We run robotics workshops for schools, with our own sets of equipment, and we pay for every repair. I'd like you to design a small four-servo desktop robot arm that comes as a kit. Each group builds it, programs it, then takes it apart for the next group, about ten times a year. That has to work with small hand tools, without glue or soldering, and a broken piece must come off and be replaced on its own. We need 200 kits a year.

It should pick up, carry and put down small things of up to 20 g and up to 40 mm wide, without marking painted wooden blocks. What it holds should stay within 5° of level while the arm moves, because one lesson uses a little open cup. It should turn through at least 150°. Standing loose on the desk it has to carry the 20 g out to 140 mm from its turning axis, wherever it points. For the longer exercises we can fasten it down, and then I want 200 mm.

The base gets a space of 165 x 105 mm on the bench. One person carries a whole class set, so keep each arm under 250 g with its controller. It runs from our 12 V, 2 A adapters (24 W, 5.5 x 2.1 mm plug) and takes the Nano controller modules that the lessons are written for: two rows of 15 pins, 15.24 mm apart, programmed over USB. It lives in dry classrooms and runs for a few hours a day, with learners' hands close by.

# The design

## What 20 g at 200 mm asks for

The load is light; the arm's own weight matters more. I estimate 32 g for wrist and gripper, 16 g for the forearm group and 20 g for the upper arm group, all to be weighed on the first kit.

Three cases size the arm:
- stretched level with 20 g, for the servos;
- pointing sideways, standing loose, for the feet;
- a servo stalled against a hand, for the links.

## Where the motors go

| Choice | Alternative | Why it loses |
|---|---|---|
| Elbow servo in the turret, with crank and push rod | Servo at the elbow | 9 g at 67 mm adds 0.006 N m to the shoulder's 0.05, and one more lead must flex there |
| Wrist levelled by parallel links | A servo at the wrist | A fifth servo, and five stalled draw 3.5 A from a 3 A supply |
| Flat pieces cut from sheet | Moulded pieces | 29 shapes would need 29 tools for 200 kits a year |
| Slots for fastening down | Ballast | 200 mm sideways needs about 60 g more, which makes 280 g |

Shoulder and elbow servos face each other across the turret on one axis, 14 mm ahead of the turning axis. Both links are 80 mm. The grip is 73.7 mm ahead of the wrist. With the upper arm at its forward stop of 33° and the forearm level, the reach is 14 + 67 + 80 + 74 = 235 mm.

## Torque, axis by axis

All four drives are SG90 servos: 0.18 N m stalled. I allow half of that, 0.09 N m, for steady work.

| Axis | Needs | Working |
|---|---|---|
| Base | 0.04 N m, plus inertia | 6 N on the bearing x 0.3 x 22 mm |
| Shoulder | 0.05 N m | 68 g at 67 mm, plus 20 g at 34 mm |
| Elbow | 0.05 N m | 52 g at 80 mm, plus 16 g at about 35 mm |
| Gripper | 0.03 N m | 0.33 N a side for 20 g at friction 0.3, two fingers, 42.7 mm |

The crank and the forearm's tail are both 27.4 mm, so the elbow servo sets the forearm's angle to the desk directly. Stalled, it puts 0.18 / 0.0274 = 6.6 N into the push rod with the crank square to it, and 6.6 / sin 22° = 18 N at the end of travel.

The right upper arm is the driven plate. Its narrowest part is 12 mm high: 180 N mm / (3 x 12² / 6) = 2.5 MPa, against the 23 MPa bending strength that EN 622-5 asks of MDF this thin. The left plate turns on a support in the middle of the turret, so the arm is held on both sides.

## Keeping the cup level

Two parallelograms carry the turret's level to the wrist through a triangular elbow plate. The rear one has a short side of 40 mm, the front one 19.9 mm.

Their effective levers shrink to 11.8 and 13.2 mm with the arm fully back and up, so pivot play counts most there. The levelling pivots are therefore drilled 3.1 mm for M3 screws, against 3.2 mm elsewhere. Three rear pivots with 0.05 mm each give 0.7°, and four front ones 0.9°. Screw threads in board add to that; I estimate 2.8° at worst.

## A turret that doesn't hang on the servo's shaft

Stretched out, the arm tips the turret with about 0.13 N m. Left to the servo, this would go into its plastic output bore. A ring of 44 mm on the deck takes it at 22 mm radius, with 6 N on its edge.

The ring stands 0.1 mm below the turret's bearing plate. The servo carries the level weight, and the ring comes in as soon as the turret leans.

## Boards in lanes

Every upright link runs in a lane: 3 mm of board plus 0.2 mm, or 0.4 mm where one frame straddles another. Webs with tabs and captive nuts tie the plates in pairs. Pivot screws pass the boards that turn on them and cut their thread in the last one, so these pivots need no nuts.

## Gripper

The servo drives the left finger, and gear teeth (module 1.4, pivots 18.2 mm apart) turn the right one. The jaws open to 78 mm.

The servo hangs under the gripper plate, which leaves the gears and the fingers' screws open from above, where learners set the mesh. The price is height: the case is 26 mm lower than the jaws.

## Materials and processes

| Pieces | Material | Process | What it asks of the shape |
|---|---|---|---|
| 31 boards: base, turret, links, wrist | MDF, 3 mm, painted | Laser cut; small and levelling holes drilled | Flat; slots 0.2 mm over the board; 0.5 mm lead-in on the tabs |
| Bearing ring, finger pad | PETG | Printed in 0.1 mm layers | Ring's top lapped; the right finger is lapped to suit the pad |
| Bearing plate, two fingers, controller tray | PLA | Printed flat | A flat side down |
| Four jaws | TPU | Moulded | One flat shape for all four |
| Servo shield | FR4 | Two-layer circuit board | Screws on the Uno pattern |

Bought: servos and horns, rubber feet, screws, nuts and a washer, Nano module, sockets, headers, plugs, a lead extension, a switched 12 V lead and a cable tie.

## Power and leads

Four stalled servos draw 2.8 A at 5 V, or 14 W, from a 5 V, 3 A converter on the shield. With 1.2 W for the module, the 24 W adapter covers it if the converter is at least 14 / 22.8 = 61% efficient. The adapter feeds the arm through a bought lead with a switch, rated for at least 12 V and 2 A, which is packed with the adapter and isn't counted in the arm's weight. Converter and lead aren't in the model yet; the converter's room and weight are still to be checked.

The side servos' leads leave through notches in the rear wall, clear of the push rod. The gripper's lead, with an extension, runs through openings in both webs. The three turret leads hang in loops, tied beside the shield. All four plug in by hand.

## Building and repairing

1. Feet and posts go on the base plate, then the deck with its servo and ring.
2. The turret floor goes on the servo, and its centre screw is tightened while it is open from above.
3. Support and cross walls follow, then the left side complete, then the right.
4. Forearm, wrist, levelling rods and gripper are screwed on in turn.
5. The shield, soldered beforehand, goes on last, and the leads are plugged in.

Cross-head screwdrivers, pliers for the nuts and cutters for the cable tie do all of it, plus a 0.1 mm feeler gauge and abrasive paper when a new ring or right finger is fitted. Each rebuild takes a new cable tie. Forearm, wrist, levelling rods and gripper come off by their screws; for the upper arm, crank, push rod and turret boards, one or both sides of the turret must be opened.

## Check against the brief

| Target | Verdict |
|---|---|
| Pick up and put down 20 g | Met on torque: 0.05 of 0.09 N m at full stretch. Missed for low things that stand on the desk itself: under about 30 mm tall at 189 mm reach, and under about 65 mm at 140 mm |
| 40 mm wide | Opening met: 78 mm. Hold to be tested, as each finger then stands 23° open |
| No marks on paint | To be tested |
| Within 5° of level | To be tested; estimate 2.8° |
| Turn 150° | Met: 180° |
| 140 mm standing loose | To be tested; estimated to tip at 163 mm, sideways. For now it must be strapped down for switching on |
| 200 mm fastened | Met: 235 mm at most; 200 mm with the jaws about 35 to 155 mm above the desk |
| Base 165 x 105 mm | Met: 146 x 94 mm; the 12 V plug and the USB cable stick out behind it |
| Under 250 g | To be weighed; estimate 220 g |
| 12 V, 2 A; Nano | Nano met: sockets at 15.24 mm. Power still depends on a converter that is at least 61% efficient and fits the shield: 14 W at the servos with all four stalled |
| Hand tools, no glue or soldering | Met |
| Pieces replaced singly | Met, with the shield and its soldered sockets as one piece |
| Ten rebuilds a year | To be tested |
| 200 a year | Met: one simple mould and one circuit board, the rest cut, printed or bought |
| Hands close by | Not shown: 10 mm from a pivot, a stalled servo squeezes with 0.18 / 0.01 = 18 N. The gaps between the links have to be checked for fingers, and guarded where they pinch |
| A few hours a day, dry | Dry rooms suit MDF; the life of the servos' plastic gears has to be found by an endurance run |

Weak spots, all still open; the model still lacks the lower fingers that the first calls for:
- The jaws come no lower than 28 mm above the desk, at 189 mm reach, and no lower than 62 mm at 140 mm. Low things must stand on a block until the fingers carry the jaws about 60 mm lower, which brings 62 mm down to 2 mm. For that the fingers' stiffness, the weight and the tipping reach have to be worked out again, the controller must keep the jaws from running into the desk, by up to 32 mm at 189 mm reach, and the lower jaws must lift a small block off the desk before the 200 kits go ahead.
- Threads cut in 3 mm board wear with each rebuild. A worn piece is replaced. Threads that don't last a year's ten rebuilds must give way to nuts.
- The ring and the right finger are lapped to 0.1 mm, finer than printing holds, and their spares have to be lapped to fit too.
- The links touch if the angle between upper arm and forearm leaves 22° to 158°. Only the controller can prevent that, so its servo library must refuse such poses.
- There is no stop button on the arm, and no brake. With hands this close, pulling the plug behind the base isn't enough, so the 12 V lead has a switch, laid beside the learners and outside the arm's sweep. Switched off, the arm may sink.
- Fast swings can tip a loose arm, and so can reaching past 163 mm sideways. So the lessons' servo library must keep the arm within 140 mm and slow its swings, unless it is set to an arm that is fastened down. The speed is still to be found by test with 20 g before the first workshop. It can't slow the jump to the first pose on switching on, as the servos don't report their angle, so that jump must be tested for tipping too. The shoulder can push with 0.18 N m, and only 0.09 N m (240 g on feet 37 mm out) holds a loose arm down, so it must be strapped down for switching on until a gentler start is worked out.
- With all servos stalled, the converter on the shield runs close to its 3 A limit. How hot it gets is to be tested, and a larger one fitted if it overheats.

design.py (build123d, millimetres) builds the pieces and their assembly, and ends with product, the parts list, where each made piece names the folder of its shop programs. Its other words: bodies: what moves as one, the first standing still; joins: how the copies of a body hold; joints: a tree, each at 0 in the pose drawn; flexible: thin and springy; loops: pins that close a linkage; couples: gears, screws, belts and cables; cables: drawn only; order: each copy with the way it comes from, and how far; show: about six seconds of the product at work; in_place: wound, tied or threaded where it sits; yearly: how many are made in a year; spec: the ratings, loads, sizes and flows of such a product; drives: what moves each axis; tools: tool points with their payload. Part 1 of 2:

FILE: design.py
"""A four-servo desktop arm of laser-cut board, with parallel links and a geared gripper.

The arm reaches toward -y and its left is +x. Places are given as (ahead, left, up) from the foot of the base axis.
"""

import math

from build123d import *


T = 3  # each batch is gauged, 3 to 3.2; slots, lanes and the bearing ring follow it
TAB_PLAY = 0.2
SLOT = T + TAB_PLAY  # takes a tab of the board
LEAD_IN = 0.5  # on the corners of every tab
PLAY = 0.2  # on each side of a link, set by easing its pivot screw
LANE = T + PLAY
WIDE_LANE = T + 2 * PLAY  # where one frame straddles another, so that a board 0.2 thicker still runs free
CLEAR = 3.2  # M3 clearance
PIVOT = 3.1  # drilled in a jig, a running fit on an M3 screw wherever play would tilt the wrist
PILOT = 2.6  # an M3 screw cuts its own thread
SMALL_CLEAR = 2.4  # clearance for the small screws, 2 and 2.2
SMALL_PILOT = 1.6  # a small screw cuts its own thread
NUT_FLATS, NUT_H = 5.5, 2.4  # ISO 4032 M3
NUT_SEAT = 1.8  # from a shoulder to its captive nut
NUT_POINT = 0.6  # a nick in each end of a nut's pocket, between the lands that hold its flats
WASHER_D, WASHER_T = 7, 0.5  # ISO 7089 M3
T_SLOT_DEPTH = 5.8

# SG90 micro servo, from the underside of its ears
SERVO_L, SERVO_W = 22.8, 12.2
SERVO_EARS, SERVO_EAR_T, SERVO_EAR_PITCH = 32.3, 2.5, 27.8
SERVO_UP, SERVO_DOWN = 7.2, 15.9
SERVO_NOSE = 6.1  # from the output's axis to the nearer end of the case
SERVO_MID = SERVO_L / 2 - SERVO_NOSE
SERVO_BOSS_D, SERVO_COVER_D, SERVO_COVER_AT = 11.6, 5.6, 6.6
SERVO_TOP = SERVO_UP + 4.3
SERVO_LEAD = 4 - SERVO_DOWN
SPLINE_D, SPLINE_ROOT, SPLINE_TEETH, SPLINE_H, SPLINE_BORE = 4.8, 4.4, 21, 3.2, 5
WIRE = 1.1
HORN_HUB, HORN_T, HORN_TIP = 6.8, 1.5, 4.8
HORN_SEAT = SERVO_TOP + 3.4  # underside of the horn's arm
HORN_SINK = HORN_SEAT + 0.5  # seat of the centre screw
HORN_SCREW, DOUBLE_HORN_SCREW = 13.4, 11
HUB_HOLE = 7
WINDOW = (23.3, 12.6)  # SG90 case
LEAD_NOTCH = (2, 5)
COLLAR_PITCH = 18.6
COLLAR_L, COLLAR_W = 37.4, 24.8
WIRE_SLOT, WIRE_SLOT_AT = (3.5, 8.2), 17.6  # behind the window's middle

# Base
FOOT_D, FOOT_H = 9, 4.5
BASE_L, BASE_W, BASE_R, BASE_FRONT = 146, 94, 10, 35
BASE_TOP = FOOT_H + T
FOOT_INSET = 9.7
FEET = [(x, s * (BASE_W / 2 - FOOT_INSET)) for x in (BASE_FRONT - FOOT_INSET, BASE_FRONT - BASE_L + FOOT_INSET) for s in (-1, 1)]
OPENING, OPENING_AT = (39.8, 26.8), 2.5
STRAP_SLOT, STRAP_X, STRAP_Y, REAR_SLOT_X = (14, 5), (-83, -54.5), 35, -105.4  # take straps or 4 mm screws
LEAD_SLOT, LEAD_SLOT_X, LEAD_SLOT_Y = (5, 13.5), -34.5, 12
SPARE_HOLES = [(x, s * 28.6) for x in (-96, -68.8, -45.4) for s in (-1, 1)] + [  # for other controllers
    (-92.4, 26.3), (-88.4, 18.1), (-77.1, 26.3), (-48.4, 26), (-43, 3.4), (-43.7, -25.4), (-59.1, -25.7), (-87.9, -25.6), (-92.6, -24.1)]
POST_PITCH, POST_L = 44, 20
POSTS = [(x * POST_PITCH / 2, y * POST_PITCH / 2) for x in (1, -1) for y in (-1, 1)]
DECK_W, DECK_LOBE = 51.4, 6.3
DECK_TOP = FOOT_H + POST_L
BASE_SERVO_Z = DECK_TOP - T - SERVO_EAR_T

# Turret bearing: the horn is screwed hard onto the spline's end, and the ring takes the turret as soon as it leans
RING_GAP = 0.1  # under the bearing plate, so the centre screw never loads the ring; the ring is lapped to a feeler gauge
FLOOR_TOP = BASE_SERVO_Z + HORN_SEAT
FLOOR_Z = FLOOR_TOP - T
RING_OD, RING_ID = 44, 36.2
RING_SCREWS = [(0, s * (RING_OD + RING_ID) / 4) for s in (-1, 1)]
THRUST_T, THRUST_W, THRUST_R = 2, 45.4, 14
SPIGOT_PLAY, SPIGOT_H, SPIGOT_WALL = 0.5, 1.5, 1.8
RING_H = FLOOR_Z - THRUST_T - RING_GAP - DECK_TOP
THRUST_SCREW, THRUST_BOSS_D, THRUST_BOSS_H = (9.5, -9.8), 5, 2

# Turret; heights on the walls count from their lower edge
WALL_IN = 23.2
WALL_OUT = WALL_IN + T
WALL_Z = FLOOR_Z - T
WALL_END = 30.2
CROSS_X, CROSS_H, CROSS_TAB = 25, 19, 4.4
CROSS_MID = T + CROSS_H / 2
FLOOR_L = 45
FLOOR_TABS = [(13.1, 12), (-14.5, 10)]  # middle, length
FLOOR_SPARE_HOLE = (19, -5.8)
ROD_RELIEF = (4.6, 2.5)  # in the rear wall's top edge, under the push rod
LEAD_GUIDE, LEAD_GUIDE_Y = (2.2, 4), 17.6  # notches in that edge, which hold the side leads out of the rod's way
SUPPORT_TAB = 10
SUPPORT_FEET = [(12.8, FLOOR_L / 2), (-FLOOR_L / 2, -14.8)]
SHOULDER_X, SHOULDER_H = 14, 26
WINDOW_X = SHOULDER_X - SERVO_MID

# Links and their pose
LINK, CRANK = 80, 27.4
REAR_ARM = (-36, 17.5)  # short side of the rear parallelogram
FRONT_ARM = (9.5, 17.5)  # short side of the front one
UPPER_ANGLE, FORE_ANGLE, FINGER_ANGLE = 115.5, -22, 8
UPPER_BACK, UPPER_FORWARD, FORE_DOWN, FORE_UP = 137, 33, -65, 20  # ends of their travel
HEEL, HEEL_R = 8.6, 5.5  # the upper arm's heel, which swings past the front wall's top edge
UPPER_WEB_AT, FORE_WEB_AT = 47.5, 42.2
WEB_TAB, WEB_TAB_AT = 7.4, 11.2
SPACER_D = 11.4

# Lanes across the arm: where each upright piece has its right face
SERVO_OUT = WALL_OUT + SERVO_EAR_T
CRANK_LANE = SERVO_OUT - HORN_SEAT
RIGHT_UPPER_LANE = -CRANK_LANE - T
PUSH_ROD_LANE = CRANK_LANE - LANE
LEFT_FORE_LANE = PUSH_ROD_LANE - LANE
LEFT_UPPER_LANE = LEFT_FORE_LANE - WIDE_LANE
SUPPORT_LANE = LEFT_UPPER_LANE - WIDE_LANE
RIGHT_FORE_LANE = RIGHT_UPPER_LANE - WIDE_LANE
ELBOW_PLATE_LANE = RIGHT_FORE_LANE - LANE
REAR_ROD_LANE = ELBOW_PLATE_LANE - T - LANE
ARM_MID = (RIGHT_UPPER_LANE + LEFT_UPPER_LANE + T) / 2
UPPER_WEB_W = LEFT_UPPER_LANE - RIGHT_UPPER_LANE - T
FORE_WEB_W = LEFT_FORE_LANE - RIGHT_FORE_LANE - T
LUG_LANE = RIGHT_FORE_LANE + LANE + T
CHEEK_Y = ARM_MID - LUG_LANE - T / 2

# Wrist, from its pivot
WRIST_FRONT, WRIST_L, WRIST_W = 17, 28.5, FORE_WEB_W - 2 * PLAY
WRIST_R = 3
CHEEK_L, CHEEK_GRIP = 12, 0.05  # cheek and lug are a push fit along their slots, so they can't rock
KEY_X, KEY_L = -5, 6.6
TOOL_SCREW_X, SENSOR_SLOT, SENSOR_HOLE_X = 12.5, 10.5, 6
TOOL_SLOT = 2.6  # narrower than the tool screw, which has a round seat in its middle
TONGUE_W = 2 * CHEEK_Y - T - TAB_PLAY

# Gripper, from the middle between its pivots
GRIPPER_X = 31  # ahead of the wrist pivot
GRIPPER_L, GRIPPER_W, GRIPPER_R = 24, 39, 5
TONGUE_END = 4  # ahead of the wrist pivot
PAD_T = 2
MODULE, TEETH, BACKLASH = 1.4, 13, 0.3
PIVOT_Y = MODULE * TEETH / 2
FIRST_TOOTH = 63  # degrees inward from the right finger
FINGER_T = 3
FINGER_Z = HORN_SEAT - SERVO_EAR_T - 2 * T - FINGER_T  # above the gripper plate
JAW_SCREWS = [(24.6, 2.6), (42.7, 0)]
JAW_T = 1.6
SLITS, SLIT_PITCH, SLIT, SLIT_ANGLE = 6, 2.7, (3.5, 0.8), 55
PRINT_PILOT, PRINT_SMALL_PILOT = 2.5, 1.7
SEAT_D, JOURNAL_D, JOURNAL_PLAY = 14, 5.4, 0.3  # the right finger lies on the seat and turns on the journal
FINGER_FLOAT = 0.1  # the finger is lapped this much lower than its journal, on which screw and washer are tightened hard
JOURNAL_TOP = FINGER_Z + FINGER_T + FINGER_FLOAT

# Shield, from its own middle: x ahead, y left
SHIELD_AT = (-72, 0.5)
SHIELD_L, SHIELD_W, SHIELD_T, SHIELD_NOSE = 62.6, 54, 1.6, 2.5
UNO_FRONT = 27.6
SHIELD_HOLES = [(UNO_FRONT - back, y) for back, y in ((52.07, -24.13), (50.8, 24.13), (0, -19.05), (0, 8.89))]  # Arduino Uno R3 pattern
TRAY_T, TRAY_RIM = 3.4, 1.5
PITCH, PIN, PIN_HOLE, PIN_TAIL, PIN_OUT = 2.54, 0.64, 1, 3, 6
CONTACT = 0.6  # a socket's spring contact, which the pin opens
NANO_AT, NANO_PINS, NANO_ROWS = (-7, 3), 15, 15.24  # Arduino Nano
NANO_L, NANO_W = 43.2, 17.8
SOCKET_H = 8.5
HEADER_AT, HEADER_PINS = (8, 15.5), 12  # signal row; plus and ground follow to the left
JACK_AT = (-17.6, -13.5)
JACK_TABS = [(0, 0, 90), (-6, 0, 90), (-3, -4.7, 0)]  # centre pin, sleeve, switch: x, y, angle of the slot
PLUG_H = 14
SHIELD_TOP = BASE_TOP + TRAY_T + SHIELD_T

# Cable tie round the three leads from the turret
TIE_AT = (-66, 32, 38)
CABLE_TIE_BUNDLE = 4.2
CABLE_TIE_W, CABLE_TIE_T = 2.5, 1
CABLE_TIE_HEAD_L, CABLE_TIE_HEAD_W, CABLE_TIE_HEAD_H = 5, 4.7, 3.6


def polar(start, length, angle):
    return start[0] + length * math.cos(math.radians(angle)), start[1] + length * math.sin(math.radians(angle))


def shifted(point, by):
    return point[0] + by[0], point[1] + by[1]


def pin_row(count):
    return [(k - (count - 1) / 2) * PITCH for k in range(count)]


# Pivots in the arm's plane: (ahead, up)
SHOULDER = (SHOULDER_X, WALL_Z + SHOULDER_H)
ELBOW = polar(SHOULDER, LINK, UPPER_ANGLE)
WRIST = polar(ELBOW, LINK, FORE_ANGLE)
CRANK_PIN = polar(SHOULDER, -CRANK, FORE_ANGLE)
TAIL_PIN = polar(ELBOW, -CRANK, FORE_ANGLE)
WALL_PIN, REAR_PIN = shifted(SHOULDER, REAR_ARM), shifted(ELBOW, REAR_ARM)
FRONT_PIN, LUG_PIN = shifted(ELBOW, FRONT_ARM), shifted(WRIST, FRONT_ARM)
UPPER_WEB, FORE_WEB = polar(SHOULDER, UPPER_WEB_AT, UPPER_ANGLE), polar(ELBOW, FORE_WEB_AT, FORE_ANGLE)
GRIPPER = (WRIST[0] + GRIPPER_X, ARM_MID)  # in plan: (ahead, left)
LEFT_PIVOT, RIGHT_PIVOT = shifted(GRIPPER, (0, PIVOT_Y)), shifted(GRIPPER, (0, -PIVOT_Y))
GRIPPER_TOP = WRIST[1] + T / 2
GRIPPER_SERVO_Z = GRIPPER_TOP - 2 * T - SERVO_EAR_T
FINGER_LOW = GRIPPER_TOP + FINGER_Z


# Sketches that several pieces share

def outline(*corners):
    """A polygon; a third number rounds that corner."""
    with BuildSketch() as face:
        Polygon(*[corner[:2] for corner in corners], align=None)
        for x, y, radius in (corner for corner in corners if len(corner) == 3):
            fillet(face.vertices().sort_by_distance((x, y, 0))[0], radius)
    return face.sketch if face.face().normal_at().Z > 0 else Sketch([-face.face()])


def taper(a, radius_a, b, radius_b):
    """Two circles and the tangents between them."""
    along = math.degrees(math.atan2(b[1] - a[1], b[0] - a[0]))
    side = math.degrees(math.acos((radius_a - radius_b) / math.dist(a, b)))
    with BuildSketch() as face:
        with BuildLine():
            near = ThreePointArc(*[polar(a, radius_a, along + turn) for turn in (side, 180, -side)])
            far = ThreePointArc(*[polar(b, radius_b, along + turn) for turn in (-side, 0, side)])
            Line(near @ 1, far @ 0)
            Line(far @ 1, near @ 0)
        make_face()
    return face.sketch


def nearest(sketch, *points):
    return [sketch.vertices().sort_by_distance((*point, 0))[0] for point in points]


def tabs(length, width):
    """A bar whose ends are tabs, with a lead-in on each corner."""
    with BuildSketch() as face:
        Rectangle(length, width)
        chamfer(face.vertices(), LEAD_IN)
    return face.sketch


def t_slot():
    """Channel and nut pocket for an M3 screw, from a shoulder on x = 0 toward +x."""
    length, width = NUT_H + TAB_PLAY, NUT_FLATS + TAB_PLAY
    with BuildSketch() as face:
        Rectangle(2 * T_SLOT_DEPTH, CLEAR)
        with Locations((NUT_SEAT + length / 2, 0)):
            Rectangle(length, width)
            with GridLocations(0, width, 1, 2):
                RegularPolygon(NUT_POINT, 4)
    return face.sketch


def servo_window(hole, notch=False):
    """Window for an SG90, a notch for its lead at +x, and the collar's two screws."""
    with BuildSketch() as face:
        Rectangle(*WINDOW)
        if notch:
            with Locations((WINDOW[0] / 2, 0)):
                Rectangle(2 * LEAD_NOTCH[0], LEAD_NOTCH[1])
        with GridLocations(0, COLLAR_PITCH, 1, 2):
            Circle(hole / 2)
    return face.sketch


def web_seat():
    """Two slots for a web's tabs, and the hole for its screw."""
    with BuildSketch() as face:
        Circle(CLEAR / 2)
        with GridLocations(2 * WEB_TAB_AT, 0, 2, 1):
            Rectangle(WEB_TAB + TAB_PLAY, SLOT)
    return face.sketch


def horn_seat():
    """Hole for a horn's hub, and the pilot for its pointed screw."""
    with BuildSketch() as face:
        Circle(HUB_HOLE / 2)
        with Locations((HORN_SCREW, 0)):
            Circle(SMALL_PILOT / 2)  # drilled, as a slot this narrow can't be cut
    return face.sketch


def holes(diameter, *points):
    with BuildSketch() as face:
        with Locations(*points):
            Circle(diameter / 2)
    return face.sketch


# Base

def make_base_plate():
    with BuildPart() as plate:
        with BuildSketch():
            with Locations((BASE_FRONT - BASE_L / 2, 0)):
                RectangleRounded(BASE_L, BASE_W, BASE_R)
            with Locations((OPENING_AT, 0)):
                SlotOverall(*OPENING, mode=Mode.SUBTRACT)
            with Locations(*[(x, s * STRAP_Y) for x in STRAP_X for s in (-1, 1)]):
                SlotOverall(*STRAP_SLOT, mode=Mode.SUBTRACT)
            with Locations((REAR_SLOT_X, 0)):
                SlotOverall(*STRAP_SLOT, rotation=90, mode=Mode.SUBTRACT)
            with Locations((LEAD_SLOT_X, -LEAD_SLOT_Y), (LEAD_SLOT_X, LEAD_SLOT_Y)):
                Rectangle(*LEAD_SLOT, mode=Mode.SUBTRACT)
            add(holes(CLEAR, *FEET, *POSTS), mode=Mode.SUBTRACT)
            add(holes(SMALL_PILOT, *SPARE_HOLES, *[shifted(SHIELD_AT, hole) for hole in SHIELD_HOLES]), mode=Mode.SUBTRACT)
        extrude(amount=T)
    return plate.part


def make_deck():
    with BuildPart() as deck:
        with BuildSketch() as face:
            Rectangle(DECK_W, DECK_W)
            with Locations(*POSTS):
                Circle(DECK_LOBE)
            fillet([v for v in face.vertices() if min(abs(v.X), abs(v.Y)) < POST_PITCH / 2 - DECK_LOBE / 2], DECK_LOBE)
            with Locations((SERVO_MID, 0)):
                add(servo_window(PILOT), mode=Mode.SUBTRACT)
            add(holes(PILOT, *POSTS), mode=Mode.SUBTRACT)
            add(holes(SMALL_CLEAR, *RING_SCREWS), mode=Mode.SUBTRACT)
        extrude(amount=T)
    return deck.part


def make_base_collar():
    with BuildPart() as collar:
        with BuildSketch():
            SlotOverall(OPENING[0] - 0.4, OPENING[1] - 0.4)
            add(servo_window(CLEAR, notch=True), mode=Mode.SUBTRACT)
        extrude(amount=T)
    return collar.part


def make_bearing_ring():
    with BuildPart() as ring:
        with BuildSketch():
            Circle(RING_OD / 2)
            Circle(RING_ID / 2, mode=Mode.SUBTRACT)
            add(holes(PRINT_SMALL_PILOT, *RING_SCREWS), mode=Mode.SUBTRACT)
        extrude(amount=RING_H)
        chamfer(ring.edges().group_by(Axis.Z)[-1].sort_by(SortBy.RADIUS)[-2], 0.3)  # leads the spigot in
    return ring.part


def make_bearing_plate():
    """Lies under the floor, spigot down, and slides on the ring."""
    spigot = (RING_ID - SPIGOT_PLAY) / 2
    with BuildPart() as plate:
        with BuildSketch():
            RectangleRounded(THRUST_W, THRUST_W, THRUST_R)
            Rectangle(6.5, 30, mode=Mode.SUBTRACT)
            with Locations((3.5, 0)):
                Rectangle(22, WINDOW[1], mode=Mode.SUBTRACT)
            Circle(SERVO_COVER_AT + SERVO_COVER_D / 2 + 0.4, mode=Mode.SUBTRACT)  # swings round the servo's gear cover
        extrude(amount=THRUST_T)
        with BuildSketch():
            Circle(spigot)
            Circle(spigot - SPIGOT_WALL, mode=Mode.SUBTRACT)
        extrude(amount=-SPIGOT_H)
        chamfer(plate.edges().group_by(Axis.Z)[0].sort_by(SortBy.RADIUS)[-1], 0.3)
        extrude(holes(THRUST_BOSS_D, THRUST_SCREW), amount=-THRUST_BOSS_H)
        extrude(holes(PRINT_SMALL_PILOT, THRUST_SCREW), amount=THRUST_T + THRUST_BOSS_H, both=True, mode=Mode.SUBTRACT)
    return plate.part


# Turret

def make_turret_floor():
    with BuildPart() as floor:
        with BuildSketch():
            Rectangle(FLOOR_L, 2 * WALL_IN)
            for middle, length in FLOOR_TABS:
                with Locations((middle, 0)):
                    add(tabs(length, 2 * WALL_OUT))
            for start, end in SUPPORT_FEET:
                with Locations(((start + end) / 2, SUPPORT_LANE + T / 2)):
                    Rectangle(end - start + TAB_PLAY, SLOT, mode=Mode.SUBTRACT)
            Circle(HUB_HOLE / 2, mode=Mode.SUBTRACT)
            with GridLocations(0, 2 * DOUBLE_HORN_SCREW, 1, 2):
                Circle(SMALL_PILOT / 2, mode=Mode.SUBTRACT)  # drilled, as slots this narrow can't be cut
            add(holes(SMALL_CLEAR, THRUST_SCREW), mode=Mode.SUBTRACT)
            add(holes(SMALL_PILOT, FLOOR_SPARE_HOLE), mode=Mode.SUBTRACT)
        extrude(amount=T)
    return floor.part


def side_wall():
    with BuildSketch() as face:
        add(outline((-WALL_END, 0, 4), (WALL_END, 0, 4), (28.8, 35.2, 14), (-29.6, 55.6, 13)))
        with Locations((WALL_END, SHOULDER_H)):
            Rectangle(6.4, LEAD_NOTCH[1], mode=Mode.SUBTRACT)  # a spare way for the lead
        with Locations((WINDOW_X, SHOULDER_H)):
            add(servo_window(PILOT), mode=Mode.SUBTRACT)
            with GridLocations(SERVO_EAR_PITCH, 0, 2, 1):
                Circle(SMALL_PILOT / 2, mode=Mode.SUBTRACT)  # for mounting a servo by its ears
            with Locations((-WIRE_SLOT_AT, 0)):
                Rectangle(*WIRE_SLOT, mode=Mode.SUBTRACT)
        with Locations((-CROSS_X, CROSS_MID), (CROSS_X, CROSS_MID)):
            Circle(CLEAR / 2, mode=Mode.SUBTRACT)
            with GridLocations(0, CROSS_H - CROSS_TAB, 1, 2):
                Rectangle(SLOT, CROSS_TAB + TAB_PLAY, mode=Mode.SUBTRACT)
        for middle, length in FLOOR_TABS:
            with Locations((middle, FLOOR_Z + T / 2 - WALL_Z)):
                Rectangle(length + TAB_PLAY, SLOT, mode=Mode.SUBTRACT)
    return face.sketch


def make_left_wall():
    with BuildPart() as wall:
        extrude(side_wall(), amount=T)
    return wall.part


def make_right_wall():
    with BuildPart() as wall:
        with BuildSketch():
            add(side_wall())
            add(holes(PILOT, shifted(WALL_PIN, (0, -WALL_Z))), mode=Mode.SUBTRACT)
        extrude(amount=T)
    return wall.part


def make_side_collar():
    with BuildPart() as collar:
        with BuildSketch() as face:
            SlotOverall(COLLAR_L, COLLAR_W)
            with Locations((-WIRE_SLOT_AT + 1, 0)):
                RectangleRounded(12, 15.4, 5)
            fillet(nearest(face, (-16, -7.7), (-16, 7.7)), 2)
            with Locations((COLLAR_L / 2, 0)):
                Rectangle(2 * LEAD_NOTCH[0], LEAD_NOTCH[1], mode=Mode.SUBTRACT)
            add(servo_window(CLEAR, notch=True), mode=Mode.SUBTRACT)
            with Locations((-WIRE_SLOT_AT, 0)):
                Rectangle(*WIRE_SLOT, mode=Mode.SUBTRACT)
        extrude(amount=T)
    return collar.part


def cross_wall():
    with BuildSketch() as face:
        Rectangle(2 * WALL_IN, CROSS_H)
        with GridLocations(0, CROSS_H - CROSS_TAB, 1, 2):
            add(tabs(2 * WALL_OUT, CROSS_TAB))
        with Locations(Location((-WALL_IN, 0)), Location((WALL_IN, 0), 180)):
            add(t_slot(), mode=Mode.SUBTRACT)
        with Locations((SUPPORT_LANE + T / 2, 0)):
            Rectangle(SLOT, SUPPORT_TAB + TAB_PLAY, mode=Mode.SUBTRACT)
    return face.sketch


def make_front_wall():
    with BuildPart() as wall:
        extrude(cross_wall(), amount=T)
    return wall.part


def make_rear_wall():
    from_top = (Align.CENTER, Align.MAX)
    with BuildPart() as wall:
        with BuildSketch():
            add(cross_wall())
            with Locations((PUSH_ROD_LANE + T / 2, CROSS_H / 2)):
                Rectangle(*ROD_RELIEF, align=from_top, mode=Mode.SUBTRACT)
            with Locations((-LEAD_GUIDE_Y, CROSS_H / 2), (LEAD_GUIDE_Y, CROSS_H / 2)):
                Rectangle(*LEAD_GUIDE, align=from_top, mode=Mode.SUBTRACT)
        extrude(amount=T)
    return wall.part


def make_pivot_support():
    """Stands on the floor between the cross walls and carries the left upper arm."""
    end, top, pivot = CROSS_X - T / 2, CROSS_H - T, (SHOULDER_X, SHOULDER[1] - FLOOR_TOP)
    with BuildPart() as support:
        with BuildSketch():
            add(outline((-end, 0), (end, 0), (end, top - 1, 2), (16.8, 27.6, 5), (10, 24.6, 5), (7, top, 5), (-end, top)))
            with Locations((0, WALL_Z + CROSS_MID - FLOOR_TOP)):
                add(tabs(2 * (end + T), SUPPORT_TAB))
            for start, stop in SUPPORT_FEET:
                with Locations(((start + stop) / 2, 0)):
                    add(tabs(stop - start, 2 * T))
            Rectangle(15, 7.8, mode=Mode.SUBTRACT)  # bridges the horn
            add(holes(CLEAR, pivot), mode=Mode.SUBTRACT)
        extrude(amount=T)
    return support.part


# Links: x runs from the first pivot to the second

def upper_arm():
    with BuildSketch() as face:
        add(taper((3.3, 0), 9, (LINK - 2, 0), 7.5))
        add(outline((0, -10), (0, -HEEL), (6.5, -HEEL, HEEL_R), (8.3, -3.2, 2), (12, -3.2, 2.5), (21.5, -10)), mode=Mode.SUBTRACT)  # clears the front wall
        fillet(nearest(face, (0.6, -HEEL)), HEEL_R)
        fillet(nearest(face, (19.7, -8.7)), 6)
        with Locations((UPPER_WEB_AT, 0)):
            add(web_seat(), mode=Mode.SUBTRACT)
        add(holes(PILOT, (LINK, 0)), mode=Mode.SUBTRACT)
    return face.sketch


def make_right_upper_arm():
    with BuildPart() as arm:
        with BuildSketch():
            add(upper_arm())
            add(horn_seat(), mode=Mode.SUBTRACT)
        extrude(amount=T)
    return arm.part


def make_left_upper_arm():
    with BuildPart() as arm:
        with BuildSketch():
            add(upper_arm())
            Circle(PILOT / 2, mode=Mode.SUBTRACT)
        extrude(amount=T)
    return arm.part


def web(width, notch_tip, window_tip, window_base):
    """Ties two plates: a V at +x, a triangular window at -x, tabs and a captive nut on each side."""
    end, nose, half = WEB_TAB_AT + WEB_TAB / 2, 2.4, width / 2
    with BuildSketch() as face:
        add(outline((end, -half), (end, half), (-end, half), (-end - nose, half - 1.5, 1.5), (-end - nose, 1.5 - half, 1.5), (-end, -half)))
        with GridLocations(2 * WEB_TAB_AT, 0, 2, 1):
            add(tabs(WEB_TAB, width + 2 * T))
        add(outline((notch_tip, 0, 1), (end, -half), (end, half)), mode=Mode.SUBTRACT)
        add(outline((-window_tip, 0, 0.5), (-window_base, UPPER_WEB_W / 2 - 0.8, 0.5), (-window_base, 0.8 - UPPER_WEB_W / 2, 0.5)), mode=Mode.SUBTRACT)
        with Locations(Location((0, -half), 90), Location((0, half), -90)):
            add(t_slot(), mode=Mode.SUBTRACT)
    return face.sketch


def make_upper_arm_web():
    with BuildPart() as piece:
        extrude(web(UPPER_WEB_W, 6, 4.4, 14.2), amount=T)
    return piece.part


def make_forearm_web():
    with BuildPart() as piece:
        extrude(web(FORE_WEB_W, 3.6, 2.2, 12.2), amount=T)
    return piece.part


def make_crank():
    with BuildPart() as crank:
        with BuildSketch():
            add(taper((0, 0), 5.9, (CRANK, 0), 4.2))
            add(horn_seat(), mode=Mode.SUBTRACT)
            add(holes(PILOT, (CRANK, 0)), mode=Mode.SUBTRACT)
        extrude(amount=T)
    return crank.part


def make_push_rod():
    with BuildPart() as rod:
        with BuildSketch() as face:
            add(taper((3.9, 0), 8.3, (LINK + 0.5, 0), 7.4))
            add(outline((1, -10), (8.6, -2.2, 6), (19.5, -2.6, 20), (42, -10)), mode=Mode.SUBTRACT)  # clears the horn
            add(holes(7.2, (LINK - CRANK + 1, -8)), mode=Mode.SUBTRACT)  # clears the elbow screw
            add(holes(11, (11, 10.8)), mode=Mode.SUBTRACT)  # clears the rear wall
            fillet(nearest(face, (2.8, -8.2)), 2.5)
            fillet(nearest(face, (36, -7.9)), 15)
            fillet(nearest(face, (50, -7.8), (57.2, -7.7), (6.1, 8.3), (15.8, 8.2)), 1)
            add(holes(CLEAR, (0, 0), (LINK, 0)), mode=Mode.SUBTRACT)
        extrude(amount=T)
    return rod.part


def make_left_forearm():
    with BuildPart() as arm:
        with BuildSketch():
            add(taper((2 - CRANK, 0), 7.8, (LINK, 0), 4.2))
            with Locations((FORE_WEB_AT, 0)):
                add(web_seat(), mode=Mode.SUBTRACT)
            add(holes(PIVOT, (0, 0), (LINK, 0)), mode=Mode.SUBTRACT)
            add(holes(PILOT, (-CRANK, 0)), mode=Mode.SUBTRACT)
        extrude(amount=T)
    return arm.part


def make_right_forearm():
    with BuildPart() as arm:
        with BuildSketch():
            add(taper((-1.5, 0), 5.7, (LINK, 0), 4.2))
            with Locations((FORE_WEB_AT, 0)):
                add(web_seat(), mode=Mode.SUBTRACT)
            add(holes(PIVOT, (0, 0), (LINK, 0)), mode=Mode.SUBTRACT)
        extrude(amount=T)
    return arm.part


def make_elbow_plate():
    corners = [((0, 0), 5.6), (FRONT_ARM, 7), (REAR_ARM, 7)]
    with BuildPart() as plate:
        with BuildSketch():
            add(outline(*[middle for middle, radius in corners]))
            for k in range(3):
                add(taper(*corners[k - 1], *corners[k]))
            Circle(PIVOT / 2, mode=Mode.SUBTRACT)
            add(holes(PILOT, FRONT_ARM, REAR_ARM), mode=Mode.SUBTRACT)
        extrude(amount=T)
    return plate.part


def make_rear_rod():
    with BuildPart() as rod:
        with BuildSketch() as face:
            add(taper((5, 0), 9.4, (LINK - 0.7, 0), 7.3))
            add(outline((11, -10.2), (17.5, -5.7, 5), (51.2, -5.7, 3), (57.5, -10.2)), mode=Mode.SUBTRACT)  # clears the elbow screw
            fillet(nearest(face, (12.4, -9.2), (54.4, -8)), 3)
            add(holes(PIVOT, (0, 0), (LINK, 0)), mode=Mode.SUBTRACT)
        extrude(amount=T)
    return rod.part


def make_upper_rod():
    with BuildPart() as rod:
        with BuildSketch():
            add(taper((1.8, 0), 5.8, (LINK, 0), 4.2))
            add(holes(PIVOT, (0, 0), (LINK, 0)), mode=Mode.SUBTRACT)
        extrude(amount=T)
    return rod.part


def make_spacer():
    """Threads onto its pivot screw behind the rod, where it stays captive."""
    with BuildPart() as spacer:
        with BuildSketch():
            Circle(SPACER_D / 2)
            Circle(PILOT / 2, mode=Mode.SUBTRACT)
        extrude(amount=T)
    return spacer.part


# Wrist

def wrist_plate(cross_slot):
    with BuildSketch() as face:
        with Locations((WRIST_FRONT - WRIST_L / 2, 0)):
            RectangleRounded(WRIST_L, WRIST_W, WRIST_R)
        with GridLocations(0, 2 * CHEEK_Y, 1, 2):
            Rectangle(CHEEK_L - CHEEK_GRIP, SLOT, mode=Mode.SUBTRACT)
        with Locations((TOOL_SCREW_X, 0)):
            Rectangle(cross_slot, SENSOR_SLOT, mode=Mode.SUBTRACT)  # for a sensor bracket
    return face.sketch


def make_wrist_top():
    with BuildPart() as plate:
        with BuildSketch():
            add(wrist_plate(TOOL_SLOT))
            add(holes(CLEAR, (KEY_X, 0), (TOOL_SCREW_X, 0)), mode=Mode.SUBTRACT)
        extrude(amount=T)
    return plate.part


def make_wrist_bottom():
    with BuildPart() as plate:
        with BuildSketch():
            add(wrist_plate(SLOT))
            add(holes(PILOT, (KEY_X, 0), (SENSOR_HOLE_X, 0)), mode=Mode.SUBTRACT)
        extrude(amount=T)
    return plate.part


def make_wrist_key():
    """Spaces the wrist plates; its arms lock the cheek and the lug."""
    with BuildPart() as key:
        with BuildSketch():
            Rectangle(KEY_L, TONGUE_W)
            RectangleRounded(T, WRIST_W, 1)
            Circle(CLEAR / 2, mode=Mode.SUBTRACT)
        extrude(amount=T)
    return key.part


def cheek():
    with BuildSketch() as face:
        Rectangle(CHEEK_L, 3 * T)
        chamfer(face.vertices().group_by(Axis.Y)[0], LEAD_IN)
        with Locations((KEY_X, 0)):
            Rectangle(SLOT, SLOT, mode=Mode.SUBTRACT)  # for the key's arm
        Circle(PILOT / 2, mode=Mode.SUBTRACT)
    return face.sketch


def make_wrist_cheek():
    with BuildPart() as piece:
        extrude(cheek(), amount=T)
    return piece.part


def make_wrist_lug():
    root = 1.5 * T
    with BuildPart() as lug:
        with BuildSketch():
            add(cheek())
            add(outline((-CHEEK_L / 2, root), (3.4, root), polar(FRONT_ARM, 3, -70), polar(FRONT_ARM, SPACER_D / 2, 143)))
            add(holes(SPACER_D, FRONT_ARM))
            add(holes(PILOT, FRONT_ARM), mode=Mode.SUBTRACT)
        extrude(amount=T)
    return lug.part


# Gripper

GRIPPER_SERVO_Y = PIVOT_Y - SERVO_MID  # middle of the servo's case
CLAMP_BOLTS = [(s * (GRIPPER_L + WINDOW[1]) / 4, GRIPPER_SERVO_Y + s * SERVO_MID) for s in (-1, 1)]
EAR_SCREWS = [(0, GRIPPER_SERVO_Y + s * SERVO_EAR_PITCH / 2) for s in (-1, 1)]


def make_gripper_plate():
    with BuildPart() as plate:
        with BuildSketch() as face:
            RectangleRounded(GRIPPER_L, GRIPPER_W, GRIPPER_R)
            Rectangle(GRIPPER_X - TONGUE_END, TONGUE_W, align=(Align.MAX, Align.CENTER))
            chamfer(face.vertices().group_by(Axis.X)[0], LEAD_IN)
            with Locations((0, GRIPPER_SERVO_Y)):
                Rectangle(*WINDOW, rotation=90, mode=Mode.SUBTRACT)
            add(holes(PILOT, (TOOL_SCREW_X - GRIPPER_X, 0)), mode=Mode.SUBTRACT)
            add(holes(SMALL_PILOT, *CLAMP_BOLTS), mode=Mode.SUBTRACT)
        extrude(amount=T)
    return plate.part


def make_gripper_clamp():
    """Takes the servo's ears and is bolted under the gripper plate. Its heel stops on the lower wrist plate and squares the gripper."""
    with BuildPart() as clamp:
        with BuildSketch():
            Rectangle(GRIPPER_X - WRIST_FRONT, WRIST_W - 2 * WRIST_R, align=(Align.MAX, Align.CENTER))
            with Locations((0, GRIPPER_SERVO_Y)):
                RectangleRounded(COLLAR_W, SERVO_EARS, 7)
                Rectangle(*WINDOW, rotation=90, mode=Mode.SUBTRACT)
            add(holes(SMALL_CLEAR, *CLAMP_BOLTS), mode=Mode.SUBTRACT)
            add(holes(SMALL_PILOT, *EAR_SCREWS), mode=Mode.SUBTRACT)
        extrude(amount=T)
    return clamp.part


def make_finger_pad():
    with BuildPart() as pad:
        with BuildSketch():
            RectangleRounded(GRIPPER_L, GRIPPER_W, GRIPPER_R)
        extrude(amount=PAD_T)
        fillet(pad.edges().group_by(Axis.Z)[-1], 0.8)
        extrude(taper((0, PIVOT_Y), SERVO_BOSS_D / 2 + PLAY, (0, PIVOT_Y - SERVO_COVER_AT), SERVO_COVER_D / 2 + PLAY), amount=PAD_T, both=True, mode=Mode.SUBTRACT)
        extrude(holes(SEAT_D, (0, -PIVOT_Y)), amount=FINGER_Z)
        extrude(holes(JOURNAL_D, (0, -PIVOT_Y)), amount=JOURNAL_TOP)
        chamfer(pad.edges().group_by(Axis.Z)[-1], 0.3)  # leads the finger on
        extrude(holes(PRINT_PILOT, (0, -PIVOT_Y)), amount=JOURNAL_TOP, mode=Mode.SUBTRACT)
        extrude(holes(PRINT_SMALL_PILOT, *CLAMP_BOLTS), amount=PAD_T, mode=Mode.SUBTRACT)
    return pad.part


def gear_tooth():
    """One tooth along +x: 20 degree involute flanks, each drawn as an arc, radial below the base circle."""
    pitch, pressure = PIVOT_Y, math.radians(20)
    base, root, tip = pitch * math.cos(pressure), pitch - 1.25 * MODULE, pitch + MODULE

    def half_angle(radius):
        roll = math.acos(base / radius)
        return math.degrees((math.pi * MODULE - BACKLASH) / (4 * pitch) + math.tan(pressure) - pressure - math.tan(roll) + roll)

    with BuildSketch() as face:
        with BuildLine():
            flanks = [ThreePointArc(*[polar((0, 0), r, s * half_angle(r)) for r in (base, pitch + MODULE / 4, tip)]) for s in (-1, 1)]
            Line(flanks[0] @ 1, flanks[1] @ 1)
            Polyline(flanks[1] @ 0, polar((0, 0), root - 1, half_angle(base)), polar((0, 0), root - 1, -half_angle(base)), flanks[0] @ 0)
        make_face()
        fillet(face.vertices().group_by(Axis.X)[-1], 0.4)
    return face.sketch


def finger(outward, first_tooth, teeth):
    """A finger along +x with its gear; outward is the sign of y on its back."""
    tip = JAW_SCREWS[1]
    back = [(0, 7), (19, 7.2, 30), (29, 6.2, 30), (40.5, 2.8)]
    belly = [(40.5, -1.7), (22.3, -1.2, 3), (3.2, -6.3), (0, 0)]
    with BuildSketch() as face:
        Circle(PIVOT_Y - 1.25 * MODULE)
        add(outline(*[(x, outward * y, *radius) for x, y, *radius in back + belly]))
        add(holes(7.8, tip))
        with Locations(*[Location((0, 0), -outward * (first_tooth + k * 360 / TEETH)) for k in range(teeth)]):
            add(gear_tooth())
        add(holes(PRINT_SMALL_PILOT, *[(x, outward * y) for x, y in JAW_SCREWS]), mode=Mode.SUBTRACT)
    return face.sketch


def make_left_finger():
    with BuildPart() as piece:
        with BuildSketch():
            add(finger(1, FIRST_TOOTH + 180 / TEETH, 8))
            Circle(HUB_HOLE / 2, mode=Mode.SUBTRACT)
            add(holes(PRINT_SMALL_PILOT, (HORN_SCREW, 0)), mode=Mode.SUBTRACT)
        extrude(amount=FINGER_T)
    return piece.part


def make_right_finger():
    with BuildPart() as piece:
        with BuildSketch():
            add(finger(-1, FIRST_TOOTH, 9))
            Circle((JOURNAL_D + JOURNAL_PLAY) / 2, mode=Mode.SUBTRACT)
        extrude(amount=FINGER_T)
    return piece.part


def jaw():
    """In the left finger's coordinates; turned over, it fits the right one. The slits let its edge give."""
    nose, radius = (43, -0.7), 5.3
    with BuildSketch() as face:
        add(outline((17.3, 6.4, 3), (19.4, -5.8, 3), (38.1, -4.8, 1), (39.3, -2.2), nose, polar(nose, radius, 81), (30, 6.6, 40)))
        add(holes(2 * radius, nose))
        add(holes(1.4, polar(nose, radius - 0.3, 12)))  # a nib on the tip
        with Locations(*[(23 + k * SLIT_PITCH, -2.6 + k * 0.1) for k in range(SLITS)]):
            SlotOverall(*SLIT, rotation=SLIT_ANGLE, mode=Mode.SUBTRACT)
        add(holes(SMALL_PILOT, *JAW_SCREWS), mode=Mode.SUBTRACT)
    return face.sketch


def make_jaw():
    with BuildPart() as piece:  # TPU of 95 Shore A, moulded since the printer takes no flexible filament
        extrude(jaw(), amount=JAW_T)
    return piece.part


# Controller

def shield_outline():
    """The front edge has the Uno's nose."""
    x, y, step = SHIELD_L / 2, SHIELD_W / 2, SHIELD_NOSE
    return outline((-x, -y, 1), (x - step, -y), (x - step, step - y, 1), (x, 2 * step - y), (x, y / 2 - step), (x - step, y / 2, 1), (x - step, y, 1), (-x, y, 1))


NANO_HOLES = [shifted(NANO_AT, (x, s * NANO_ROWS / 2)) for x in pin_row(NANO_PINS) for s in (-1, 1)]
HEADER_HOLES = [shifted(HEADER_AT, (x, row * PITCH)) for x in pin_row(HEADER_PINS) for row in range(3)]


def make_shield():
    with BuildPart() as board:
        with BuildSketch():
            add(shield_outline())
            add(holes(SMALL_CLEAR, *SHIELD_HOLES), mode=Mode.SUBTRACT)
            add(holes(PIN_HOLE, *NANO_HOLES, *HEADER_HOLES), mode=Mode.SUBTRACT)
            with Locations(*[Location(shifted(JACK_AT, tab), tab[2]) for tab in JACK_TABS]):
                SlotOverall(3, PIN_HOLE, mode=Mode.SUBTRACT)
        extrude(amount=SHIELD_T)
    return board.part


def make_shield_tray():
    """A frame that keeps the shield's solder joints off the base plate."""
    with BuildPart() as tray:
        with BuildSketch():
            add(shield_outline())
            with Locations((-SHIELD_NOSE / 2, 0)):
                RectangleRounded(SHIELD_L - SHIELD_NOSE - 2 * TRAY_RIM, SHIELD_W - 2 * TRAY_RIM, 5, mode=Mode.SUBTRACT)
            add(holes(5.6, *SHIELD_HOLES))
            with Locations((0, 7), (0, -21)):
                Rectangle(SHIELD_L - TRAY_RIM, 2)  # ribs under the module and beside the button
            add(holes(SMALL_CLEAR, *SHIELD_HOLES), mode=Mode.SUBTRACT)
        extrude(amount=TRAY_T)
    return tray.part


# Bought parts

def make_servo_case():
    with BuildPart() as case:
        with BuildSketch(Plane.XY.offset(-SERVO_DOWN)):
            with Locations((-SERVO_MID, 0)):
                RectangleRounded(SERVO_L, SERVO_W, 0.6)
        extrude(amount=SERVO_DOWN + SERVO_UP)
        fillet(case.edges().group_by(Axis.Z)[0], 0.4)
        for z in (SERVO_LEAD + 1, -0.6):  # seams between floor, middle and lid
            with BuildSketch(Plane.XY.offset(z)):
                with Locations((-SERVO_MID, 0)):
                    Rectangle(SERVO_L + 1, SERVO_W + 1)
                    Rectangle(SERVO_L - 0.5, SERVO_W - 0.5, mode=Mode.SUBTRACT)
            extrude(amount=0.25, mode=Mode.SUBTRACT)
        with BuildSketch():
            with Locations((-SERVO_MID, 0)):
                RectangleRounded(SERVO_EARS, SERVO_W, 1)
                with GridLocations(SERVO_EAR_PITCH, 0, 2, 1):
                    Circle(1.05, mode=Mode.SUBTRACT)
                with GridLocations(SERVO_EARS, 0, 2, 1):
                    Rectangle(4, 1.1, mode=Mode.SUBTRACT)
        extrude(amount=SERVO_EAR_T)
        with BuildSketch(Plane.XY.offset(SERVO_UP)):
            Circle(SERVO_BOSS_D / 2)
            with Locations((-SERVO_COVER_AT, 0)):
                Circle(SERVO_COVER_D / 2)
        extrude(amount=SERVO_TOP - SERVO_UP)
        with Locations((0, 0, SERVO_TOP)):
            Hole(SPLINE_D / 2 + 0.05, 3)
        with Locations((SERVO_NOSE, 0, SERVO_LEAD)):
            Box(3, 3 * WIRE + 0.6, WIRE + 0.6, mode=Mode.SUBTRACT)  # where the lead comes out
        with Locations((-SERVO_MID, 0, -SERVO_DOWN)):
            with GridLocations(SERVO_L - 3.4, SERVO_W - 3.4, 2, 2):
                Cylinder(1.1, 1.6, mode=Mode.SUBTRACT)  # the case's four screws, with their cross recesses
                Box(1.4, 0.35, 2.6, mode=Mode.SUBTRACT)
                Box(0.35, 1.4, 2.6, mode=Mode.SUBTRACT)
    return case.part


def spline():
    with BuildSketch() as face:
        Polygon(*[polar((0, 0), (SPLINE_D, SPLINE_ROOT)[k % 2] / 2, k * 180 / SPLINE_TEETH) for k in range(2 * SPLINE_TEETH)], align=None)
    return face.sketch


def make_servo_output():
    with BuildPart() as output:
        with Locations((0, 0, SERVO_TOP - 1.25)):
            Cylinder(SPLINE_D / 2, 3.5)
        with BuildSketch(Plane.XY.offset(SERVO_TOP)):
            add(spline())
        extrude(amount=SPLINE_H)
        with Locations((0, 0, SERVO_TOP + SPLINE_H)):
            Hole(1, SPLINE_BORE)
    return output.part


def horn(screw_at, angles):
    with BuildPart() as piece:
        with BuildSketch(Plane.XY.offset(HORN_SEAT)):
            Circle(HORN_HUB / 2)
            for angle in angles:
                add(taper((0, 0), HORN_HUB / 2 - 0.4, polar((0, 0), screw_at + 1.4, angle), HORN_TIP / 2))
                add(holes(1, *[polar((0, 0), screw_at - 2.6 - 2 * k, angle) for k in range(int(screw_at / 2) - 3)]), mode=Mode.SUBTRACT)
                add(holes(2.3, polar((0, 0), screw_at, angle)), mode=Mode.SUBTRACT)  # the outer hole is opened for its screw
        extrude(amount=HORN_T)
        with Locations((0, 0, HORN_SEAT)):
            Cylinder(HORN_HUB / 2, 2.5, align=(Align.CENTER, Align.CENTER, Align.MAX))
        with BuildSketch(Plane.XY.offset(SERVO_TOP)):
            add(spline())
        extrude(amount=SPLINE_H, mode=Mode.SUBTRACT)
        with Locations((0, 0, HORN_SEAT + HORN_T)):
            CounterBoreHole(1.1, 2.2, HORN_SEAT + HORN_T - HORN_SINK)
    return piece.part


def make_single_horn():
    return horn(HORN_SCREW, [0])


def make_double_horn():
    return horn(DOUBLE_HORN_SCREW, [0, 180])


def make_screw(d, length, head_d, head_h, point=0.0):
    """Cross-recessed pan head; with a point, a tapping screw."""
    tip, end = (0.2, point) if point else (0.38 * d, 0.12 * d)
    with BuildPart() as screw:
        with BuildSketch(Plane.XZ):
            with BuildLine():
                Polyline((0.28 * head_d, head_h), (0, head_h), (0, -length), (tip, -length), (d / 2, end - length), (d / 2, 0), (head_d / 2, 0), (head_d / 2, 0.45 * head_h))
                RadiusArc((head_d / 2, 0.45 * head_h), (0.28 * head_d, head_h), -0.7 * head_h)
            make_face()
        revolve(axis=Axis.Z)
        for plane in (Plane.XZ, Plane.YZ):
            with BuildSketch(plane):
                Polygon((-0.1 * head_d, 0.3 * head_h), (0.1 * head_d, 0.3 * head_h), (0.27 * head_d, head_h), (-0.27 * head_d, head_h), align=None)
            extrude(amount=0.06 * head_d, both=True, mode=Mode.SUBTRACT)
    return screw.part


def make_nut():
    with BuildPart() as nut:
        with BuildSketch():
            RegularPolygon(NUT_FLATS / 2, 6, major_radius=False)
            Circle(1.5, mode=Mode.SUBTRACT)
        extrude(amount=NUT_H)
        with BuildSketch(Plane.XZ):
            Polygon((0, 0), (2.7, 0), (3.3, 0.35), (3.3, NUT_H - 0.35), (2.7, NUT_H), (0, NUT_H), align=None)
        revolve(axis=Axis.Z, mode=Mode.INTERSECT)
    return nut.part


def make_washer():
    with BuildPart() as washer:
        with BuildSketch():
            Circle(WASHER_D / 2)
            Circle(CLEAR / 2, mode=Mode.SUBTRACT)
        extrude(amount=WASHER_T)
    return washer.part

def make_cable_tie():
    """Drawn closed round the leads, which run along y."""
    r = CABLE_TIE_BUNDLE / 2
    with BuildPart() as tie:
        with Locations((-r - CABLE_TIE_T / 2, 0, -r - CABLE_TIE_HEAD_H / 2)):
            Box(CABLE_TIE_HEAD_L, CABLE_TIE_HEAD_W, CABLE_TIE_HEAD_H)
            fillet(tie.edges().filter_by(Axis.Z), CABLE_TIE_HEAD_L / 5)
            fillet(tie.faces().sort_by(Axis.Z)[0].edges(), CABLE_TIE_T / 3)
            Box(CABLE_TIE_T * 2, CABLE_TIE_W + 0.6, CABLE_TIE_HEAD_H, mode=Mode.SUBTRACT)  # the slot for the tail
            Box(CABLE_TIE_T, CABLE_TIE_W, CABLE_TIE_HEAD_H)  # the tail, cut flush
        with BuildSketch(Plane.XZ):  # the strap leaves the head sideways and comes back down into it
            Circle(r + CABLE_TIE_T)
            with Locations((-(r + CABLE_TIE_T) / 2, -(r + CABLE_TIE_T) / 2)):
                Rectangle(r + CABLE_TIE_T, r + CABLE_TIE_T)
            Circle(r, mode=Mode.SUBTRACT)
            with Locations((-r / 2, -r / 2)):
                Rectangle(r, r, mode=Mode.SUBTRACT)
        extrude(amount=CABLE_TIE_W / 2, both=True)
    return tie.part


def make_foot():
    with BuildPart() as foot:
        Cone(FOOT_D / 2 - 1, FOOT_D / 2, FOOT_H, align=(Align.CENTER, Align.CENTER, Align.MAX))
        fillet(foot.edges().group_by(Axis.Z)[0], 0.6)
        Hole(1.5, FOOT_H - 0.8)
    return foot.part


def pins(count, size):
    with BuildSketch() as face:
        with GridLocations(PITCH, 0, count, 1):
            Rectangle(size, size)
    return face.sketch


def make_header_bar():
    with BuildPart() as bar:
        with BuildSketch():
            Rectangle(HEADER_PINS * PITCH, PITCH - 0.04)
            with GridLocations(PITCH, PITCH, HEADER_PINS + 1, 2):
                Rectangle(0.5, 0.5, rotation=45, mode=Mode.SUBTRACT)  # where the strip breaks off
            add(pins(HEADER_PINS, PIN), mode=Mode.SUBTRACT)
        extrude(amount=PITCH)
    return bar.part


def make_header_pin():
    with BuildPart() as metal:
        with BuildSketch(Plane.XY.offset(-PIN_TAIL)):
            Rectangle(PIN, PIN)
        extrude(amount=PIN_TAIL + PITCH + PIN_OUT)
    return metal.part


def make_module_socket():
    with BuildPart() as socket:
        Box(NANO_PINS * PITCH, PITCH - 0.04, SOCKET_H, align=(Align.CENTER, Align.CENTER, Align.MIN))
        extrude(pins(NANO_PINS, PIN), amount=-PIN_TAIL)
        with BuildSketch(Plane.XY.offset(SOCKET_H)):
            add(pins(NANO_PINS, CONTACT))
        extrude(amount=-PIN_OUT - 0.5, mode=Mode.SUBTRACT)
    return socket.part


NANO_TOP = PITCH + SHIELD_T  # above its sockets


def make_module_board():
    with BuildPart() as board:
        with BuildSketch(Plane.XY.offset(PITCH)):
            Rectangle(NANO_L, NANO_W)
            with GridLocations(NANO_L - PITCH, NANO_ROWS, 2, 2):
                Circle(0.85, mode=Mode.SUBTRACT)
        extrude(amount=SHIELD_T)
        with GridLocations(0, NANO_ROWS, 1, 2):
            Box(NANO_PINS * PITCH, PITCH - 0.04, PITCH, align=(Align.CENTER, Align.CENTER, Align.MIN))
        with BuildSketch():
            with GridLocations(0, NANO_ROWS, 1, 2):
                add(pins(NANO_PINS, PIN))
        extrude(amount=-PIN_OUT)
        for at, size in (((-2.5, 0), (7, 7, 1.2)), ((5, 0), (3.2, 4, 1.8)), ((19, 0), (2 * PITCH, 3 * PITCH, PITCH))):  # processor, reset button, programming header
            with Locations((*at, NANO_TOP)):
                Box(*size, align=(Align.CENTER, Align.CENTER, Align.MIN))
    return board.part


def make_module_metal():
    with BuildPart() as metal:
        with Locations((2 - NANO_L / 2, 0, NANO_TOP + 1.3)):
            Box(5.6, 7.5, 2.6)  # USB micro-B socket
            with Locations((-0.5, 0, 0)):
                Box(5.6, 6.9, 1.9, mode=Mode.SUBTRACT)
        with BuildSketch(Plane.XY.offset(NANO_TOP)):
            with Locations((-10.5, 0), (10.5, 0)):
                SlotOverall(10.4, 3.8, rotation=90)  # crystals
        extrude(amount=3.2)
        with Locations((0, 0, NANO_TOP)):
            with GridLocations(PITCH, NANO_ROWS, NANO_PINS, 2):
                Cone(0.8, 0.3, 1, align=(Align.CENTER, Align.CENTER, Align.MIN))  # solder joints
        with Locations((19, 0, NANO_TOP + PITCH)):
            with GridLocations(PITCH, PITCH, 2, 3):
                Box(PIN, PIN, PIN_OUT, align=(Align.CENTER, Align.CENTER, Align.MIN))
    return metal.part


def make_barrel_socket():
    """DC 5.5 x 2.1; the plug enters from -x."""
    mouth = Plane.YZ.offset(-13.7)
    with BuildPart() as socket:
        with BuildSketch(mouth):
            Rectangle(9, 11, align=(Align.CENTER, Align.MIN))
        extrude(amount=3.5)
        with BuildSketch(mouth):
            Rectangle(9, 6.5, align=(Align.CENTER, Align.MIN))
            with Locations((0, 6.5)):
                Circle(4)
        extrude(amount=14.5)
        with BuildSketch(mouth):
            with Locations((0, 6.5)):
                Circle(3.2)
                Circle(1, mode=Mode.SUBTRACT)
        extrude(amount=9.5, mode=Mode.SUBTRACT)
        with Locations(*[Location((x, y, 0), (0, 0, angle)) for x, y, angle in JACK_TABS]):
            Box(2.4, 0.5, 7)
    return socket.part


def make_servo_plug():
    with BuildPart() as plug:
        Box(3 * PITCH + 0.2, PITCH - 0.04, PLUG_H, align=(Align.CENTER, Align.CENTER, Align.MIN))
        chamfer(plug.edges().filter_by(Axis.Z).group_by(Axis.Y)[-1], 0.6)  # keyed corners
        extrude(pins(3, CONTACT), amount=PIN_OUT + 0.5, mode=Mode.SUBTRACT)
        with BuildSketch(Plane.XY.offset(PLUG_H)):
            add(pins(3, 1.7))
        extrude(amount=-3, mode=Mode.SUBTRACT)
    return plug.part


# Placing

AHEAD, BACK, LEFT, RIGHT, UP, DOWN = [0, -1, 0], [0, 1, 0], [1, 0, 0], [-1, 0, 0], [0, 0, 1], [0, 0, -1]


def spot(ahead, left, up):
    return [left, -ahead, up]


def on_pivot(pivot, left):
    return spot(pivot[0], left, pivot[1])


def rising(angle):
    """A direction in the arm's plane."""
    return on_pivot(polar((0, 0), 1, angle), 0)


def place(origin, x_dir, z_dir):
    return Plane(tuple(origin), tuple(x_dir), tuple(z_dir)).location


def level(point, up, angle=0, facing=UP):
    """Lying flat at a point of the plan, turned so many degrees to the left."""
    return place(spot(*point, up), spot(*polar((0, 0), 1, angle), 0), facing)


def upright(pivot, lane, angle=0):
    """A piece of board standing in its lane."""
    return place(on_pivot(pivot, lane + T), rising(angle), RIGHT)


def across(pivot, left, facing, angle=0):
    """Its z across the arm: a screw's head, a nut or a servo."""
    return place(on_pivot(pivot, left), rising(angle), facing)


def between_plates(middle, angle):
    return place(on_pivot(polar(middle, -T / 2, angle + 90), ARM_MID), rising(angle), rising(angle + 90))


def on_shield(point, up=0, angle=0):
    return level(shifted(SHIELD_AT, point), SHIELD_TOP + up, angle)


PLUGS = [shifted(HEADER_AT, (x, PITCH)) for x in pin_row(HEADER_PINS)[:-5:-1]]  # D2 base, D3 elbow, D4 shoulder, D5 gripper
SIDES = ((-1, RIGHT), (1, LEFT))

if __name__ == "__main__":
    m3 = {length: make_screw(3, length, 5.6, 2.4) for length in (6, 8, 10, POST_L)}
    blunt = {length: make_screw(2, length, 4.6, 1.5) for length in (5, 6, 7, 8)}
    horn_screw, centre_screw = make_screw(2.2, 6.5, 4.2, 1.8, point=1.7), make_screw(2, 5, 4, 1.6)
    nut, foot, spacer = make_nut(), make_foot(), make_spacer()
    case, output, single_horn = make_servo_case(), make_servo_output(), make_single_horn()
    collar, jaw_plate = make_side_collar(), make_jaw()
    bar, header_pin, socket, plug = make_header_bar(), make_header_pin(), make_module_socket(), make_servo_plug()

    base_horn = level((0, 0), BASE_SERVO_Z, 90)
    shoulder_horn = across(SHOULDER, -SERVO_OUT, LEFT, UPPER_ANGLE)
    elbow_horn = across(SHOULDER, SERVO_OUT, RIGHT, FORE_ANGLE + 180)
    gripper_horn = level(LEFT_PIVOT, GRIPPER_SERVO_Z, FINGER_ANGLE)
    horns = [base_horn, shoulder_horn, elbow_horn, gripper_horn]
    on_horn = Pos(HORN_SCREW, 0, HORN_SEAT + HORN_T)
    window = (WINDOW_X, SHOULDER[1])
    wall_screws = [(x, WALL_Z + CROSS_MID) for x in (CROSS_X, -CROSS_X)]
    webs = [(UPPER_WEB, UPPER_WEB_W, UPPER_ANGLE), (FORE_WEB, FORE_WEB_W, FORE_ANGLE)]
    wrist = (WRIST[0], ARM_MID)
    left_finger, right_finger = level(LEFT_PIVOT, FINGER_LOW, FINGER_ANGLE), level(RIGHT_PIVOT, FINGER_LOW, -FINGER_ANGLE)
    header_rows = [on_shield(shifted(HEADER_AT, (0, row * PITCH))) for row in range(3)]

    assembly = Compound(children=[
        level((0, 0), FOOT_H) * make_base_plate(),  # Base plate-1
        *[level(point, FOOT_H) * foot for point in FEET],  # Foot
        *[level(point, BASE_TOP) * m3[6] for point in FEET],  # Foot screw
        *[level(point, FOOT_H, facing=DOWN) * m3[POST_L] for point in POSTS],  # Post
        *[level(point, BASE_TOP) * nut for point in POSTS],  # Post nut
        level((0, 0), DECK_TOP - T) * make_deck(),  # Deck-1
        level((0, 0), BASE_SERVO_Z, 180) * case,  # Servo-1
        across(SHOULDER, -SERVO_OUT, LEFT) * case,  # Servo-2
        across(SHOULDER, SERVO_OUT, RIGHT) * case,  # Servo-3
        level(LEFT_PIVOT, GRIPPER_SERVO_Z, 90) * case,  # Servo-4
        *[at * output for at in horns],  # Servo output
        base_horn * make_double_horn(),  # Double horn-1
        *[at * single_horn for at in horns[1:]],  # Horn
        *[at * Pos(0, 0, HORN_SINK) * centre_screw for at in horns],  # Centre screw
        *[base_horn * Pos(s * DOUBLE_HORN_SCREW, 0, HORN_SEAT + HORN_T) * horn_screw for s in (-1, 1)],  # Horn screw
        *[at * on_horn * horn_screw for at in (elbow_horn, shoulder_horn)],  # Horn screw
        gripper_horn * on_horn * blunt[5],  # Short horn screw-1
        level((SERVO_MID, 0), BASE_SERVO_Z - T, 180) * make_base_collar(),  # Base collar-1
        *[level((SERVO_MID, s * COLLAR_PITCH / 2), BASE_SERVO_Z - T, facing=DOWN) * m3[10] for s in (-1, 1)],  # Collar screw
        level((0, 0), DECK_TOP) * make_bearing_ring(),  # Bearing ring-1
        *[level(point, DECK_TOP - T, facing=DOWN) * blunt[7] for point in RING_SCREWS],  # Ring screw
        level((0, 0), FLOOR_Z - THRUST_T) * make_bearing_plate(),  # Bearing plate-1
        level(THRUST_SCREW, FLOOR_TOP) * blunt[7],  # Bearing screw-1
        level((0, 0), FLOOR_Z) * make_turret_floor(),  # Turret floor-1
        upright((0, FLOOR_TOP), SUPPORT_LANE) * make_pivot_support(),  # Pivot support-1
        place(spot(CROSS_X - T / 2, 0, WALL_Z + CROSS_MID), LEFT, AHEAD) * make_front_wall(),  # Front wall-1
        place(spot(-CROSS_X - T / 2, 0, WALL_Z + CROSS_MID), LEFT, AHEAD) * make_rear_wall(),  # Rear wall-1
        upright((0, WALL_Z), -WALL_OUT) * make_right_wall(),  # Right wall-1
        upright((0, WALL_Z), WALL_IN) * make_left_wall(),  # Left wall-1
        *[across(at, s * WALL_OUT, out) * m3[8] for s, out in SIDES for at in wall_screws],  # Wall screw
        *[across(at, s * (WALL_IN - NUT_SEAT - NUT_H), out) * nut for s, out in SIDES for at in wall_screws],  # Wall nut
        upright(window, -SERVO_OUT - T) * collar,  # Right collar-1
        upright(window, SERVO_OUT) * collar,  # Left collar-1
